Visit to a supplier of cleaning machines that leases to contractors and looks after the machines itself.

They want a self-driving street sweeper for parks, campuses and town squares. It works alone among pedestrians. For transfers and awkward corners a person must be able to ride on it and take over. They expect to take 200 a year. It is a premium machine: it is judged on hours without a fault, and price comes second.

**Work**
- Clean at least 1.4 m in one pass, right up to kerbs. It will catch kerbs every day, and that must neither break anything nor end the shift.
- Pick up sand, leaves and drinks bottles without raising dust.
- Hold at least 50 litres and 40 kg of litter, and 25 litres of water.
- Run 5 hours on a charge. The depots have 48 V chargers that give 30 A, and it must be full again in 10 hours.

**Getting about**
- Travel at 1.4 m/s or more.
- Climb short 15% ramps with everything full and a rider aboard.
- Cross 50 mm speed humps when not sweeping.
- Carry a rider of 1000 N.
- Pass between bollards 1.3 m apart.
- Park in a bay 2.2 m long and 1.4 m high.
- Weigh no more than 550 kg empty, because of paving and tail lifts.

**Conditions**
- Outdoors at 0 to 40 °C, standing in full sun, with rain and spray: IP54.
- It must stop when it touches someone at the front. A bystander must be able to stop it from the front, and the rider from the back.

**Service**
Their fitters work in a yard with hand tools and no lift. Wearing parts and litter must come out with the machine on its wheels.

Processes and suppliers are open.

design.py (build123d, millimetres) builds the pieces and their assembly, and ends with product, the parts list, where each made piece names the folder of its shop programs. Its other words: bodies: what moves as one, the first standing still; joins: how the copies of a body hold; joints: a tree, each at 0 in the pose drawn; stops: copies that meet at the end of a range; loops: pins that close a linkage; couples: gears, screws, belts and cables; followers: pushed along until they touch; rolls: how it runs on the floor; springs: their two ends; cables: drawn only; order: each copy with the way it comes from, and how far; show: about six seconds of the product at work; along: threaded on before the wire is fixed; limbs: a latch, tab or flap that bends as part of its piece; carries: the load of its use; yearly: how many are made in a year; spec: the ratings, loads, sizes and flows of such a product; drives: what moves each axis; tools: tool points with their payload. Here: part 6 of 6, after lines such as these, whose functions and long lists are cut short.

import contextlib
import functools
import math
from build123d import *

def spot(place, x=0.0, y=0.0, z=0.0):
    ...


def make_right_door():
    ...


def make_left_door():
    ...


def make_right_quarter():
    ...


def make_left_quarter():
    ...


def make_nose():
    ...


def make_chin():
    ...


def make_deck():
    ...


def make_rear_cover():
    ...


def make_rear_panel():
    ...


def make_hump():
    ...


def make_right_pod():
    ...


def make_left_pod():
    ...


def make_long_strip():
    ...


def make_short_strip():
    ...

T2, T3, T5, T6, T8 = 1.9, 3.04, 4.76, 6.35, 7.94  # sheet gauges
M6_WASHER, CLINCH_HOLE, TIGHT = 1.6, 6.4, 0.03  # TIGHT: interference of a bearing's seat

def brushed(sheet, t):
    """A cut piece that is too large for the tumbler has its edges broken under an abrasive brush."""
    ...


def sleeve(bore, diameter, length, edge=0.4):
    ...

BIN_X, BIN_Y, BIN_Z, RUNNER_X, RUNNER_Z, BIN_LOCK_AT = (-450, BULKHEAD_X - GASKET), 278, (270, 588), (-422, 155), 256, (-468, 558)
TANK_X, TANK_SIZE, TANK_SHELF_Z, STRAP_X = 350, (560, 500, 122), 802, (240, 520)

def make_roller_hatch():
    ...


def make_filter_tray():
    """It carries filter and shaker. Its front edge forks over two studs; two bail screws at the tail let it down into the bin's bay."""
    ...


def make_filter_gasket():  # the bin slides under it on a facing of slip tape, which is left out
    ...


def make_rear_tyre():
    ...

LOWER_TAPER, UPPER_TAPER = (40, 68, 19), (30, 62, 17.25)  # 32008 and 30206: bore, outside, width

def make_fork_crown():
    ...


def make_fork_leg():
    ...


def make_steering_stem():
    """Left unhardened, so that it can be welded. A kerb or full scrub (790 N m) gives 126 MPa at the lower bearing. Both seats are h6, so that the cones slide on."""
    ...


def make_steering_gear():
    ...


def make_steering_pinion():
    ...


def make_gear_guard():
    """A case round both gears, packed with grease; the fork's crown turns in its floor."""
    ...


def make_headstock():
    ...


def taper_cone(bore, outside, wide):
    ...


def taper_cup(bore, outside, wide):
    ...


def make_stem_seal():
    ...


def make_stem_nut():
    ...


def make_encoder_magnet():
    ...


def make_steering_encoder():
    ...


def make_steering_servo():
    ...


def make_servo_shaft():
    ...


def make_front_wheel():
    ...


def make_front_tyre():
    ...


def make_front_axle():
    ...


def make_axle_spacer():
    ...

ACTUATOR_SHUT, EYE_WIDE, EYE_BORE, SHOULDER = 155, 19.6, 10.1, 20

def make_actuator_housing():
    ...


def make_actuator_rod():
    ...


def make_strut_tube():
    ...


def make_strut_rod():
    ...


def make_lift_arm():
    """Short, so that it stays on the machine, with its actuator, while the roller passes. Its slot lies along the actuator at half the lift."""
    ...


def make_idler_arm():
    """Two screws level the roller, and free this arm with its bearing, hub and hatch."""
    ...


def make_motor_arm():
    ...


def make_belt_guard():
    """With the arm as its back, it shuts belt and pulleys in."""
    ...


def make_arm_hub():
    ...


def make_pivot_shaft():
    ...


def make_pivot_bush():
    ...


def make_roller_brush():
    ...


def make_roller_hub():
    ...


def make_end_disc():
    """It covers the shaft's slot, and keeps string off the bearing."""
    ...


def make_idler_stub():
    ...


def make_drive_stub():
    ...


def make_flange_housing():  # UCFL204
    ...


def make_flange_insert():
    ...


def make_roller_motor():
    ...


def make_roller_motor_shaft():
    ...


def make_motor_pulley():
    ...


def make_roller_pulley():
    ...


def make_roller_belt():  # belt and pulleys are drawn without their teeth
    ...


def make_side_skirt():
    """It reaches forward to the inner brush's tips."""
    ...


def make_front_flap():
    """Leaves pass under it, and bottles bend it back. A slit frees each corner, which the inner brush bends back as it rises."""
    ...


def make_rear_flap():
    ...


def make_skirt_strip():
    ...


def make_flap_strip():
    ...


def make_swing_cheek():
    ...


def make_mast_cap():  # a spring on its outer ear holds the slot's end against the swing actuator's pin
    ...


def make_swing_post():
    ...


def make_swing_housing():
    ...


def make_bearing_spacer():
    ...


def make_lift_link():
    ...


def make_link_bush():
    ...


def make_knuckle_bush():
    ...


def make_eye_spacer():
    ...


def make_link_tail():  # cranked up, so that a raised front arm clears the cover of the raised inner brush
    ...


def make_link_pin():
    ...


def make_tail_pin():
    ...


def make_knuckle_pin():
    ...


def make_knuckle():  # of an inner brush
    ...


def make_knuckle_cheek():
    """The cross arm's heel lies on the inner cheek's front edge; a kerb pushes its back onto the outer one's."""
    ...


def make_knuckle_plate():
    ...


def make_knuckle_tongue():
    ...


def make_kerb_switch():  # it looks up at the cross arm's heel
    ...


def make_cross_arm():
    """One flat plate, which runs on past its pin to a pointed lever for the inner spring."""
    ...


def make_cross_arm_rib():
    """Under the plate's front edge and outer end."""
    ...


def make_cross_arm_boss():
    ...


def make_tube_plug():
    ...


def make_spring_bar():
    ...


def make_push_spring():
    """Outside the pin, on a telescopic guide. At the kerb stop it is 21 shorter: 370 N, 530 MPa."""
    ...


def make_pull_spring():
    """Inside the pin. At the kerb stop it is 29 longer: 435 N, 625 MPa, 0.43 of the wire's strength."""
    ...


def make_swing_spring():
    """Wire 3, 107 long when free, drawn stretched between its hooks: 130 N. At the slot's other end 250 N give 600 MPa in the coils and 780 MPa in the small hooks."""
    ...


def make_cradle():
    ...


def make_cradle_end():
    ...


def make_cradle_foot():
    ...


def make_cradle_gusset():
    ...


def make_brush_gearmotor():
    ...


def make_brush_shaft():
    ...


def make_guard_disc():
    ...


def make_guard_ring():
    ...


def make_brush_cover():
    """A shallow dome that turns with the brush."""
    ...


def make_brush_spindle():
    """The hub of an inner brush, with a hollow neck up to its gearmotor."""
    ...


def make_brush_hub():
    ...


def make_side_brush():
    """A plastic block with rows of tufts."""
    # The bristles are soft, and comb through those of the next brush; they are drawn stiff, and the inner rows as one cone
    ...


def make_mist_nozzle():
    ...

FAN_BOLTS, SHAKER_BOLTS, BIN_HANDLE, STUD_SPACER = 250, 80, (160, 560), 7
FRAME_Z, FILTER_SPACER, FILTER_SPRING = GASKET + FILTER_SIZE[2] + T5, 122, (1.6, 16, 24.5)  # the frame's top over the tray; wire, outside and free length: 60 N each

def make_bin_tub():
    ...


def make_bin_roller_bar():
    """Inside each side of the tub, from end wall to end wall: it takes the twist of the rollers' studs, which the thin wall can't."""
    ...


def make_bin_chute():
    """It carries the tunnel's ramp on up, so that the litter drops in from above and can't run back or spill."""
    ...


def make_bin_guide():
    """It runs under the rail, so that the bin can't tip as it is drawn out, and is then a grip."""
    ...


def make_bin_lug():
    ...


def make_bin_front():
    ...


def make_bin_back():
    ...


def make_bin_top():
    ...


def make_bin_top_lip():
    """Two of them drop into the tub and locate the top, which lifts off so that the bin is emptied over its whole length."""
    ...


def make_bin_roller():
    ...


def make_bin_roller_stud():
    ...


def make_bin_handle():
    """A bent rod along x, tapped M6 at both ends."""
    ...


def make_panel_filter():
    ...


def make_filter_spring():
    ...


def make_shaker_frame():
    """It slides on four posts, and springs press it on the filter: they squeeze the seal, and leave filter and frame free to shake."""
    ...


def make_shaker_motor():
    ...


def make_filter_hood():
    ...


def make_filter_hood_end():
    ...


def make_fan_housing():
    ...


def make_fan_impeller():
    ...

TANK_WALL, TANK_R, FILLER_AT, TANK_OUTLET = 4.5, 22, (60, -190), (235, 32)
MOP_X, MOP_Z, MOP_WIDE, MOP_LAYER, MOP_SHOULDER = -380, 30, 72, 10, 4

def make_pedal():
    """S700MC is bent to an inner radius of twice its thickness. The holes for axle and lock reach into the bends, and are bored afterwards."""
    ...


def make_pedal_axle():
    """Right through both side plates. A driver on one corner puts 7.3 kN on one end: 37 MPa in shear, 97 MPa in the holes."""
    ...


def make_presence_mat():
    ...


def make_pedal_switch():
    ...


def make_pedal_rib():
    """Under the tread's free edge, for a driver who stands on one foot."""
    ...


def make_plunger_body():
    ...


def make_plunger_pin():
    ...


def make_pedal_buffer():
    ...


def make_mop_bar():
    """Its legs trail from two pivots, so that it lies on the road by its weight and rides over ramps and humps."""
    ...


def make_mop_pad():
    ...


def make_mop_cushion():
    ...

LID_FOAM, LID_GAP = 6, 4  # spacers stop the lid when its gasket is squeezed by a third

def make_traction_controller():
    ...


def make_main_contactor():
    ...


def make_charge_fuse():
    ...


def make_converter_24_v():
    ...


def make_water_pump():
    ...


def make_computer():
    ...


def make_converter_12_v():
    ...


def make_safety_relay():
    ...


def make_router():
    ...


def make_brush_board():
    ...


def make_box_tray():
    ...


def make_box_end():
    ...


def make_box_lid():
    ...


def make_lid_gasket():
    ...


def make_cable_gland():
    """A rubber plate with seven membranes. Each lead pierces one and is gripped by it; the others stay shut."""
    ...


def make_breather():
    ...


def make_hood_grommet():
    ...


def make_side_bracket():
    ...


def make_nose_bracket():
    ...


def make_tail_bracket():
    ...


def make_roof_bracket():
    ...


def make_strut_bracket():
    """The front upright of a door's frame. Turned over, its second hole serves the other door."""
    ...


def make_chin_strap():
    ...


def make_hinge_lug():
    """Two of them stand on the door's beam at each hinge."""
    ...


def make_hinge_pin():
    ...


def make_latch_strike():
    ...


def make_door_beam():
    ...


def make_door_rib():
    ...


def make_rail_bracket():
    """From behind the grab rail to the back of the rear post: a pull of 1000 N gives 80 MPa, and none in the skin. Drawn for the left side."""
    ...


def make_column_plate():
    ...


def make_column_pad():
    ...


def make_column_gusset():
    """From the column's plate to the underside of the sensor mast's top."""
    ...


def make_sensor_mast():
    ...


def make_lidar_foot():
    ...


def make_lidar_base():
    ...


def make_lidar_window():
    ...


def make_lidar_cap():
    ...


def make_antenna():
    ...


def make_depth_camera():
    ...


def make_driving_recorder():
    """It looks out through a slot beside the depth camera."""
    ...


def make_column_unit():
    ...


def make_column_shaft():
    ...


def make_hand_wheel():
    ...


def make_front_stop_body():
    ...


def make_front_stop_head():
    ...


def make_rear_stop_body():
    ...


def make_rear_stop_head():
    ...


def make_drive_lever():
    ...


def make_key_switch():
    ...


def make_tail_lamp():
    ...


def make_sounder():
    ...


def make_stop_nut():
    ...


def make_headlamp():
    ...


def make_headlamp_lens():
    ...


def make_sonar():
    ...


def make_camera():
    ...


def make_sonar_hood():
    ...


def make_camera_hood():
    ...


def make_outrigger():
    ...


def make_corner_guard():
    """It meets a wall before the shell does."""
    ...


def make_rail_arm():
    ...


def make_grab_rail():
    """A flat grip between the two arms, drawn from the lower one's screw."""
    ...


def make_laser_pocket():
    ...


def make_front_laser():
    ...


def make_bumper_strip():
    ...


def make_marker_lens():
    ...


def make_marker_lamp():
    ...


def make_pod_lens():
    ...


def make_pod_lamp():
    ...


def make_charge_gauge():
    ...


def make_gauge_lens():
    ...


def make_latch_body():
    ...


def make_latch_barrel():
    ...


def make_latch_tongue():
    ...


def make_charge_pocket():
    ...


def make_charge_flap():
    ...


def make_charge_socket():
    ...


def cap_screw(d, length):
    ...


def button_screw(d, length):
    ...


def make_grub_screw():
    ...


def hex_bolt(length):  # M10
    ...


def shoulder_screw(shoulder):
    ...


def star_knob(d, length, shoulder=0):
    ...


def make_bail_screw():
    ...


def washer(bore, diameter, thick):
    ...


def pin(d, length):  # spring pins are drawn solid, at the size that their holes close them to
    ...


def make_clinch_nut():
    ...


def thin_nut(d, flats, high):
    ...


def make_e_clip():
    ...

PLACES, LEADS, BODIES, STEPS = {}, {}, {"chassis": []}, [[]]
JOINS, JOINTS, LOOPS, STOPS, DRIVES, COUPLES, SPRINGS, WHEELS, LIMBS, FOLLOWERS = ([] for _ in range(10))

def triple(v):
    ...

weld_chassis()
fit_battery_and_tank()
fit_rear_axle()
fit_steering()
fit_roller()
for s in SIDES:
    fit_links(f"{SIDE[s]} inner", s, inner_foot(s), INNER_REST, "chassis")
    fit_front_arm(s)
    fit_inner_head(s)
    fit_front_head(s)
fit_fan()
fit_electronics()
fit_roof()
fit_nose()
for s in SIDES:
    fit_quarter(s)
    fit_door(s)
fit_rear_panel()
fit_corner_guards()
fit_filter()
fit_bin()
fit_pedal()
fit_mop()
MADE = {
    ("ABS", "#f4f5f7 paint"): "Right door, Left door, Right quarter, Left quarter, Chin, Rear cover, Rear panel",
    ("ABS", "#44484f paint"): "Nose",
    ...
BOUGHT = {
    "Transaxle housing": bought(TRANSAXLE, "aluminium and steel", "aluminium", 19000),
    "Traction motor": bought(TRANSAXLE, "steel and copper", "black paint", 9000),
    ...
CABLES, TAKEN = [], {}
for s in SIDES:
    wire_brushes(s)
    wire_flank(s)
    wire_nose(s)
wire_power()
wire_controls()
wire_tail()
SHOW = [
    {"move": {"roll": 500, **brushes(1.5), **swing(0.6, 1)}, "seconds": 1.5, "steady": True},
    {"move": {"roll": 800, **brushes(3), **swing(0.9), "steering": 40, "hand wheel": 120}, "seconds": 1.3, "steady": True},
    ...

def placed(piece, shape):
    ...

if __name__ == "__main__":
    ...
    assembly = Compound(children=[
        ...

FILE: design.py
        *placed("Rear tyre", make_rear_tyre()),  # Rear tyre
        *placed("Wheel bolt M10x16", hex_bolt(16)),  # Wheel bolt M10x16
        *placed("Steering servo", make_steering_servo()),  # Steering servo
        *placed("Servo shaft", make_servo_shaft()),  # Servo shaft
        *placed("Screw M5x16", cap_screw(5, 16)),  # Screw M5x16
        *placed("Steering pinion", make_steering_pinion()),  # Steering pinion
        *placed("Washer M5", washer(5.3, 20, 3)),  # Washer M5
        *placed("Headstock", make_headstock()),  # Headstock
        *placed("Screw M8x20", cap_screw(8, 20)),  # Screw M8x20
        *placed("Fork crown", make_fork_crown()),  # Fork crown
        *placed("Steering stem", make_steering_stem()),  # Steering stem
        *placed("Fork leg", make_fork_leg()),  # Fork leg
        *placed("Steering gear", make_steering_gear()),  # Steering gear
        *placed("Stem seal", make_stem_seal()),  # Stem seal
        *placed("Lower taper bearing cone", taper_cone(*LOWER_TAPER)),  # Lower taper bearing cone
        *placed("Lower taper bearing cup", taper_cup(*LOWER_TAPER)),  # Lower taper bearing cup
        *placed("Upper taper bearing cone", taper_cone(*UPPER_TAPER)),  # Upper taper bearing cone
        *placed("Upper taper bearing cup", taper_cup(*UPPER_TAPER)),  # Upper taper bearing cup
        *placed("Gear guard", make_gear_guard()),  # Gear guard
        *placed("Screw M8x25", cap_screw(8, 25)),  # Screw M8x25
        *placed("Stem nut", make_stem_nut()),  # Stem nut
        *placed("Encoder magnet", make_encoder_magnet()),  # Encoder magnet
        *placed("Steering encoder", make_steering_encoder()),  # Steering encoder
        *placed("Screw M4x10", cap_screw(4, 10)),  # Screw M4x10
        *placed("Front wheel", make_front_wheel()),  # Front wheel
        *placed("Front tyre", make_front_tyre()),  # Front tyre
        *placed("Bearing 6204 inner ring", washer(20, 28.6, 14)),  # Bearing 6204 inner ring
        *placed("Bearing 6204 outer ring", sleeve(28.7, 47, 14, 0.3)),  # Bearing 6204 outer ring
        *placed("Front axle", make_front_axle()),  # Front axle
        *placed("Axle spacer", make_axle_spacer()),  # Axle spacer
        *placed("Rear flap", make_rear_flap()),  # Rear flap
        *placed("Flap strip", brushed(make_flap_strip(), T5)),  # Flap strip
        *placed("Front flap", make_front_flap()),  # Front flap
        *placed("Roller brush", make_roller_brush()),  # Roller brush
        *placed("Roller hub", make_roller_hub()),  # Roller hub
        *placed("Idler stub", make_idler_stub()),  # Idler stub
        *placed("Drive lug pin", pin(8, 90)),  # Drive lug pin
        *placed("Drive stub", make_drive_stub()),  # Drive stub
        *placed("Side skirt", make_side_skirt()),  # Side skirt
        *placed("Skirt strip", make_skirt_strip()),  # Skirt strip
        *placed("Screw M6x16", cap_screw(6, 16)),  # Screw M6x16
        *placed("Pivot bush", make_pivot_bush()),  # Pivot bush
        *placed("Pivot shaft", make_pivot_shaft()),  # Pivot shaft
        *placed("Lift arm", make_lift_arm()),  # Lift arm
        *placed("Idler arm", make_idler_arm()),  # Idler arm
        *placed("End disc", make_end_disc()),  # End disc
        *placed("Roller hatch", make_roller_hatch()),  # Roller hatch
        *placed("Hatch knob", star_knob(6, 10)),  # Hatch knob
        *placed("Belt guard", make_belt_guard()),  # Belt guard
        *placed("Small washer M6", washer(6.4, 12, M6_WASHER)),  # Small washer M6
        *placed("Button screw M6x20", button_screw(6, 20)),  # Button screw M6x20
        *placed("Pin washer", washer(10.5, 20, 2)),  # Pin washer
        *placed("Arm hub", make_arm_hub()),  # Arm hub
        *placed("Flange bearing housing", make_flange_housing()),  # Flange bearing housing
        *placed("Flange bearing insert", make_flange_insert()),  # Flange bearing insert
        *placed("Bolt M10x20", hex_bolt(20)),  # Bolt M10x20
        *placed("Grub screw", make_grub_screw()),  # Grub screw
        *placed("Spring pin 8x40", pin(8, 40)),  # Spring pin 8x40
        *placed("Motor arm", brushed(make_motor_arm(), T8)),  # Motor arm
        *placed("Roller motor", make_roller_motor()),  # Roller motor
        *placed("Roller motor shaft", make_roller_motor_shaft()),  # Roller motor shaft
        *placed("Screw M6x20", cap_screw(6, 20)),  # Screw M6x20
        *placed("Motor pulley", make_motor_pulley()),  # Motor pulley
        *placed("Roller pulley", make_roller_pulley()),  # Roller pulley
        *placed("Roller belt", make_roller_belt()),  # Roller belt
        *placed("Actuator housing", make_actuator_housing()),  # Actuator housing
        *placed("Actuator rod", make_actuator_rod()),  # Actuator rod
        *placed("Shoulder screw", shoulder_screw(SHOULDER)),  # Shoulder screw
        *placed("Lift link", make_lift_link()),  # Lift link
        *placed("Link bush", make_link_bush()),  # Link bush
        *placed("Link pin", make_link_pin()),  # Link pin
        *placed("Pin clip", make_e_clip()),  # Pin clip
        *placed("Link tail", make_link_tail()),  # Link tail
        *placed("Tail pin", make_tail_pin()),  # Tail pin
        *placed("Eye spacer", make_eye_spacer()),  # Eye spacer
        *placed("Knuckle", make_knuckle()),  # Knuckle
        *placed("Cradle", make_cradle()),  # Cradle
        *placed("Cradle end", make_cradle_end()),  # Cradle end
        *placed("Brush gearmotor", make_brush_gearmotor()),  # Brush gearmotor
        *placed("Brush shaft", make_brush_shaft()),  # Brush shaft
        *placed("Brush cover", make_brush_cover()),  # Brush cover
        *placed("Brush spindle", make_brush_spindle()),  # Brush spindle
        *placed("Button screw M6x12", button_screw(6, 12)),  # Button screw M6x12
        *placed("Button screw M6x16", button_screw(6, 16)),  # Button screw M6x16
        *placed("Brush hub", make_brush_hub()),  # Brush hub
        *placed("Washer M8", washer(8.4, 30, 4)),  # Washer M8
        *placed("Screw M8x16", cap_screw(8, 16)),  # Screw M8x16
        *placed("Side brush", make_side_brush()),  # Side brush
        *placed("Swing housing", make_swing_housing()),  # Swing housing
        *placed("Bearing 6005 inner ring", washer(25, 32, 12)),  # Bearing 6005 inner ring
        *placed("Bearing 6005 outer ring", sleeve(32.1, 47, 12, 0.3)),  # Bearing 6005 outer ring
        *placed("Bearing spacer", make_bearing_spacer()),  # Bearing spacer
        *placed("Mast cap", make_mast_cap()),  # Mast cap
        *placed("Swing post", make_swing_post()),  # Swing post
        *placed("Swing cheek", make_swing_cheek()),  # Swing cheek
        *placed("Spring bar", make_spring_bar()),  # Spring bar
        *placed("Washer M10", washer(10.5, 30, 2.5)),  # Washer M10
        *placed("Cross arm", brushed(make_cross_arm(), T6)),  # Cross arm
        *placed("Cross arm rib", make_cross_arm_rib()),  # Cross arm rib
        *placed("Cross arm boss", make_cross_arm_boss()),  # Cross arm boss
        *placed("Knuckle cheek", make_knuckle_cheek()),  # Knuckle cheek
        *placed("Knuckle plate", make_knuckle_plate()),  # Knuckle plate
        *placed("Knuckle tongue", make_knuckle_tongue()),  # Knuckle tongue
        *placed("Cradle foot", make_cradle_foot()),  # Cradle foot
        *placed("Cradle gusset", make_cradle_gusset()),  # Cradle gusset
        *placed("Push spring", make_push_spring()),  # Push spring
        *placed("Pull spring", make_pull_spring()),  # Pull spring
        *placed("Swing spring", make_swing_spring()),  # Swing spring
        *placed("Knuckle bush", make_knuckle_bush()),  # Knuckle bush
        *placed("Mist nozzle", make_mist_nozzle()),  # Mist nozzle
        *placed("Guard disc", make_guard_disc()),  # Guard disc
        *placed("Guard ring", make_guard_ring()),  # Guard ring
        *placed("Button screw M4x12", button_screw(4, 12)),  # Button screw M4x12
        *placed("Knuckle pin", make_knuckle_pin()),  # Knuckle pin
        *placed("Kerb switch", make_kerb_switch()),  # Kerb switch
        *placed("Screw M3x10", cap_screw(3, 10)),  # Screw M3x10
        *placed("Filter hood", make_filter_hood()),  # Filter hood
        *placed("Clinch nut", make_clinch_nut()),  # Clinch nut
        *placed("Filter hood end", make_filter_hood_end()),  # Filter hood end
        *placed("Hood grommet", make_hood_grommet()),  # Hood grommet
        *placed("Screw M6x10", cap_screw(6, 10)),  # Screw M6x10
        *placed("Fan housing", make_fan_housing()),  # Fan housing
        *placed("Fan impeller", make_fan_impeller()),  # Fan impeller
        *placed("Screw M5x10", cap_screw(5, 10)),  # Screw M5x10
        *placed("Traction controller", make_traction_controller()),  # Traction controller
        *placed("Main contactor", make_main_contactor()),  # Main contactor
        *placed("Converter 24 V", make_converter_24_v()),  # Converter 24 V
        *placed("Water pump", make_water_pump()),  # Water pump
        *placed("Box tray", make_box_tray()),  # Box tray
        *placed("Box end", make_box_end()),  # Box end
        *placed("Cable gland", make_cable_gland()),  # Cable gland
        *placed("Breather", make_breather()),  # Breather
        *placed("Lid gasket", make_lid_gasket()),  # Lid gasket
        *placed("Lid spacer", washer(5.3, 8, LID_GAP)),  # Lid spacer
        *placed("Charge fuse", make_charge_fuse()),  # Charge fuse
        *placed("Standoff", washer(3, 4.2, 12)),  # Standoff
        *placed("Brush board", make_brush_board()),  # Brush board
        *placed("Screw M3x6", cap_screw(3, 6)),  # Screw M3x6
        *placed("Computer", make_computer()),  # Computer
        *placed("Converter 12 V", make_converter_12_v()),  # Converter 12 V
        *placed("Safety relay", make_safety_relay()),  # Safety relay
        *placed("Router", make_router()),  # Router
        *placed("Box lid", make_box_lid()),  # Box lid
        *placed("Sensor mast", make_sensor_mast()),  # Sensor mast
        *placed("Column gusset", make_column_gusset()),  # Column gusset
        *placed("Column plate", make_column_plate()),  # Column plate
        *placed("Column pad", make_column_pad()),  # Column pad
        *placed("Column unit", make_column_unit()),  # Column unit
        *placed("Column shaft", make_column_shaft()),  # Column shaft
        *placed("Screw M6x30", cap_screw(6, 30)),  # Screw M6x30
        *placed("Deck", make_deck()),  # Deck
        *placed("Roof bracket", make_roof_bracket()),  # Roof bracket
        *placed("Front stop body", make_front_stop_body()),  # Front stop body
        *placed("Front stop head", make_front_stop_head()),  # Front stop head
        *placed("Stop nut", make_stop_nut()),  # Stop nut
        *placed("Rear stop body", make_rear_stop_body()),  # Rear stop body
        *placed("Rear stop head", make_rear_stop_head()),  # Rear stop head
        *placed("Rear cover", make_rear_cover()),  # Rear cover
        *placed("Hump", make_hump()),  # Hump
        *placed("Tube plug", make_tube_plug()),  # Tube plug
        *placed("Antenna", make_antenna()),  # Antenna
        *placed("Depth camera", make_depth_camera()),  # Depth camera
        *placed("Driving recorder", make_driving_recorder()),  # Driving recorder
        *placed("Hand wheel", make_hand_wheel()),  # Hand wheel
        *placed("Lidar foot", make_lidar_foot()),  # Lidar foot
        *placed("Lidar base", make_lidar_base()),  # Lidar base
        *placed("Lidar window", make_lidar_window()),  # Lidar window
        *placed("Lidar cap", make_lidar_cap()),  # Lidar cap
        *placed("Button screw M4x20", button_screw(4, 20)),  # Button screw M4x20
        *placed("Drive lever", make_drive_lever()),  # Drive lever
        *placed("Key switch", make_key_switch()),  # Key switch
        *placed("Rear panel", make_rear_panel()),  # Rear panel
        *placed("Tail lamp", make_tail_lamp()),  # Tail lamp
        *placed("Sounder", make_sounder()),  # Sounder
        *placed("Tail bracket", make_tail_bracket()),  # Tail bracket
        *placed("Nose", make_nose()),  # Nose
        *placed("Chin", make_chin()),  # Chin
        *placed("Chin strap", make_chin_strap()),  # Chin strap
        *placed("Headlamp", make_headlamp()),  # Headlamp
        *placed("Headlamp lens", make_headlamp_lens()),  # Headlamp lens
        *placed("Sonar hood", make_sonar_hood()),  # Sonar hood
        *placed("Sonar", make_sonar()),  # Sonar
        *placed("Camera hood", make_camera_hood()),  # Camera hood
        *placed("Camera", make_camera()),  # Camera
        *placed("Laser pocket", make_laser_pocket()),  # Laser pocket
        *placed("Front laser", make_front_laser()),  # Front laser
        *placed("Bumper strip", make_bumper_strip()),  # Bumper strip
        *placed("Nose bracket", make_nose_bracket()),  # Nose bracket
        *placed("Right quarter", make_right_quarter()),  # Right quarter
        *placed("Right pod", make_right_pod()),  # Right pod
        *placed("Pod lamp", make_pod_lamp()),  # Pod lamp
        *placed("Pod lens", make_pod_lens()),  # Pod lens
        *placed("Short strip", make_short_strip()),  # Short strip
        *placed("Charge gauge", make_charge_gauge()),  # Charge gauge
        *placed("Gauge lens", make_gauge_lens()),  # Gauge lens
        *placed("Grab rail", make_grab_rail()),  # Grab rail
        *placed("Rail arm", make_rail_arm()),  # Rail arm
        *placed("Outrigger", make_outrigger()),  # Outrigger
        *placed("Corner guard", make_corner_guard()),  # Corner guard
        *placed("Rail bracket", make_rail_bracket()),  # Rail bracket
        *placed("Charge pocket", make_charge_pocket()),  # Charge pocket
        *placed("Charge socket", make_charge_socket()),  # Charge socket
        *placed("Flap magnet", pin(6, 3)),  # Flap magnet
        *placed("Charge flap", make_charge_flap()),  # Charge flap
        *placed("Flap pin", pin(3, 80)),  # Flap pin
        *placed("Side bracket", make_side_bracket()),  # Side bracket
        *placed("Latch strike", make_latch_strike()),  # Latch strike
        *placed("Right door", make_right_door()),  # Right door
        *placed("Long strip", make_long_strip()),  # Long strip
        *placed("Marker lamp", make_marker_lamp()),  # Marker lamp
        *placed("Marker lens", make_marker_lens()),  # Marker lens
        *placed("Latch body", make_latch_body()),  # Latch body
        *placed("Latch barrel", make_latch_barrel()),  # Latch barrel
        *placed("Latch tongue", make_latch_tongue()),  # Latch tongue
        *placed("Hinge lug", make_hinge_lug()),  # Hinge lug
        *placed("Hinge pin", make_hinge_pin()),  # Hinge pin
        *placed("Strut bracket", brushed(make_strut_bracket(), T5)),  # Strut bracket
        *placed("Door beam", make_door_beam()),  # Door beam
        *placed("Door rib", make_door_rib()),  # Door rib
        *placed("Gas spring tube", make_strut_tube()),  # Gas spring tube
        *placed("Gas spring rod", make_strut_rod()),  # Gas spring rod
        *placed("Jam nut", thin_nut(8, 13, 4)),  # Jam nut
        *placed("Left quarter", make_left_quarter()),  # Left quarter
        *placed("Left pod", make_left_pod()),  # Left pod
        *placed("Left door", make_left_door()),  # Left door
        *placed("Filter tray", brushed(make_filter_tray(), T6)),  # Filter tray
        *placed("Filter gasket", make_filter_gasket()),  # Filter gasket
        *placed("Panel filter", make_panel_filter()),  # Panel filter
        *placed("Filter spacer", washer(6.4, 10, FILTER_SPACER)),  # Filter spacer
        *placed("Filter spring", make_filter_spring()),  # Filter spring
        *placed("Stud spacer", washer(6.4, 10, STUD_SPACER)),  # Stud spacer
        *placed("Bail screw", make_bail_screw()),  # Bail screw
        *placed("Shaker frame", make_shaker_frame()),  # Shaker frame
        *placed("Washer M6", washer(6.4, 18, M6_WASHER)),  # Washer M6
        *placed("Screw M6x130", cap_screw(6, 130)),  # Screw M6x130
        *placed("Shaker motor", make_shaker_motor()),  # Shaker motor
        *placed("Bin tub", brushed(make_bin_tub(), T2)),  # Bin tub
        *placed("Bin roller bar", brushed(make_bin_roller_bar(), T6)),  # Bin roller bar
        *placed("Bin front", brushed(make_bin_front(), T2)),  # Bin front
        *placed("Bin back", brushed(make_bin_back(), T2)),  # Bin back
        *placed("Bin top", brushed(make_bin_top(), T2)),  # Bin top
        *placed("Bin top lip", brushed(make_bin_top_lip(), T2)),  # Bin top lip
        *placed("Bin roller", make_bin_roller()),  # Bin roller
        *placed("Wide washer M8", washer(8.4, 24, 2)),  # Wide washer M8
        *placed("Bin roller stud", make_bin_roller_stud()),  # Bin roller stud
        *placed("Bin chute", brushed(make_bin_chute(), T2)),  # Bin chute
        *placed("Bin guide", make_bin_guide()),  # Bin guide
        *placed("Bin lug", make_bin_lug()),  # Bin lug
        *placed("Bin handle", make_bin_handle()),  # Bin handle
        *placed("Pedal", make_pedal()),  # Pedal
        *placed("Pedal rib", brushed(make_pedal_rib(), T5)),  # Pedal rib

        *placed("Pedal buffer", make_pedal_buffer()),  # Pedal buffer
        *placed("Pedal axle", make_pedal_axle()),  # Pedal axle
        *placed("Spring pin 4x24", pin(4, 24)),  # Spring pin 4x24
        *placed("Presence mat", make_presence_mat()),  # Presence mat
        *placed("Pedal switch", make_pedal_switch()),  # Pedal switch
        *placed("Switch nut", thin_nut(12, 17, 4)),  # Switch nut
        *placed("Plunger body", make_plunger_body()),  # Plunger body
        *placed("Plunger pin", make_plunger_pin()),  # Plunger pin
        *placed("Plunger nut", thin_nut(16, 24, 8)),  # Plunger nut
        *placed("Mop bar", brushed(make_mop_bar(), T3)),  # Mop bar
        *placed("Mop pad", make_mop_pad()),  # Mop pad
        *placed("Mop cushion", make_mop_cushion()),  # Mop cushion
        *placed("Mop knob", star_knob(8, 8, MOP_SHOULDER)),  # Mop knob
    ])

product = {
    "name": "Autonomous street sweeper robot",
    "yearly": 200,
    "pieces": {**{piece: {"folder": piece.lower().replace(" ", "_"), "material": material, "finish": finish} for (material, finish), names in MADE.items() for piece in names.split(", ")}, **BOUGHT},
    "bodies": BODIES,
    "joins": JOINS,
    "joints": JOINTS,
    "stops": STOPS,
    "loops": LOOPS,
    "couples": COUPLES,
    "springs": SPRINGS,
    "limbs": LIMBS,
    "followers": FOLLOWERS,
    "drives": DRIVES,
    "tools": [{"on": "Bin tub-1", "at": [sum(BIN_X) / 2, 0, sum(BIN_Z) / 2], "payload_kg": 40}, {"on": "Water tank-1", "at": triple(spot(PLACES["Water tank"][0], z=TANK_SIZE[2] / 2)), "payload_kg": 28}],
    "rolls": {"along": [1, 0, 0], "wheels": WHEELS},
    # 48 V: battery, 125 A fuse, contactor; from its branch fuses the traction controller (80 A; motor, brake, encoder), the roller motor (20 A), the steering servo (15 A),
    #       the fan (10 A) and the 24 V converter. The 12 V converter has its fuse ahead of the contacts, so that computer and safety relay stay on.
    #       Traction controller and servo take their orders by CAN; for roller motor and fan it runs in their supply leads.
    #       Charging: 30 A from the socket by 2 x 10 mm2 and a 50 A fuse beside the battery.
    # 24 V, 80 A: converter to both brush boards, 36 A each at most. Each has two brush motors (5 A, limited to 11 A by a shunt that also finds jams; a 15 A fuse each),
    #       and behind a third fuse four bridges for the actuators (2 A, limited to 2.9 A, with Hall inputs), head and tail lamp, the amber flashers, and the pump or the shaker.
    # 12 V, 10 A: converter to computer, router and safety relay; lidar, laser, cameras, sonars, sounder, drive lever and the hand wheel's encoder are fed and read by the computer.
    #       It reads the state of charge from the battery by CAN, and shows it on both gauges.
    #       It reads the kerb switches too: when a cross arm gives way it draws that arm in and steers off, and sweeping goes on.
    # Stop buttons, bumper strip and the charging socket's interlock go to the safety relay, which drops the contactor; the brake then closes by its spring.
    #       Key at auto: the relay also needs the pedal folded (pedal switch). Key at manual: it needs the driver on the mat. He drives forward and back by the lever;
    #       let go, it brakes by the motor and sets the brake, and the steering stays live. The robot backs at 0.3 m/s at most, with the sounder on.
    "cables": CABLES,
    "order": STEPS[0],
    "show": SHOW,
    "carries": [{"on": ["Step bar-1"], "newtons": 1000}, {"on": ["Bin tub-1"], "newtons": 400}],
    "spec": {"grams": 480000, "volts": 48, "watts": 2000, "run_hours": 5, "ip": 54, "loads": [{"joint": "pedal", "newtons": 1000}],
             "flows": [{"of": "water", "bar": 0, "in": triple(spot(PLACES["Water tank"][0], *FILLER_AT, TANK_SIZE[2] - 25)), "out": triple(spot(PLACES["Tank outlet"][0], z=18)), "bore": 4}]},
}
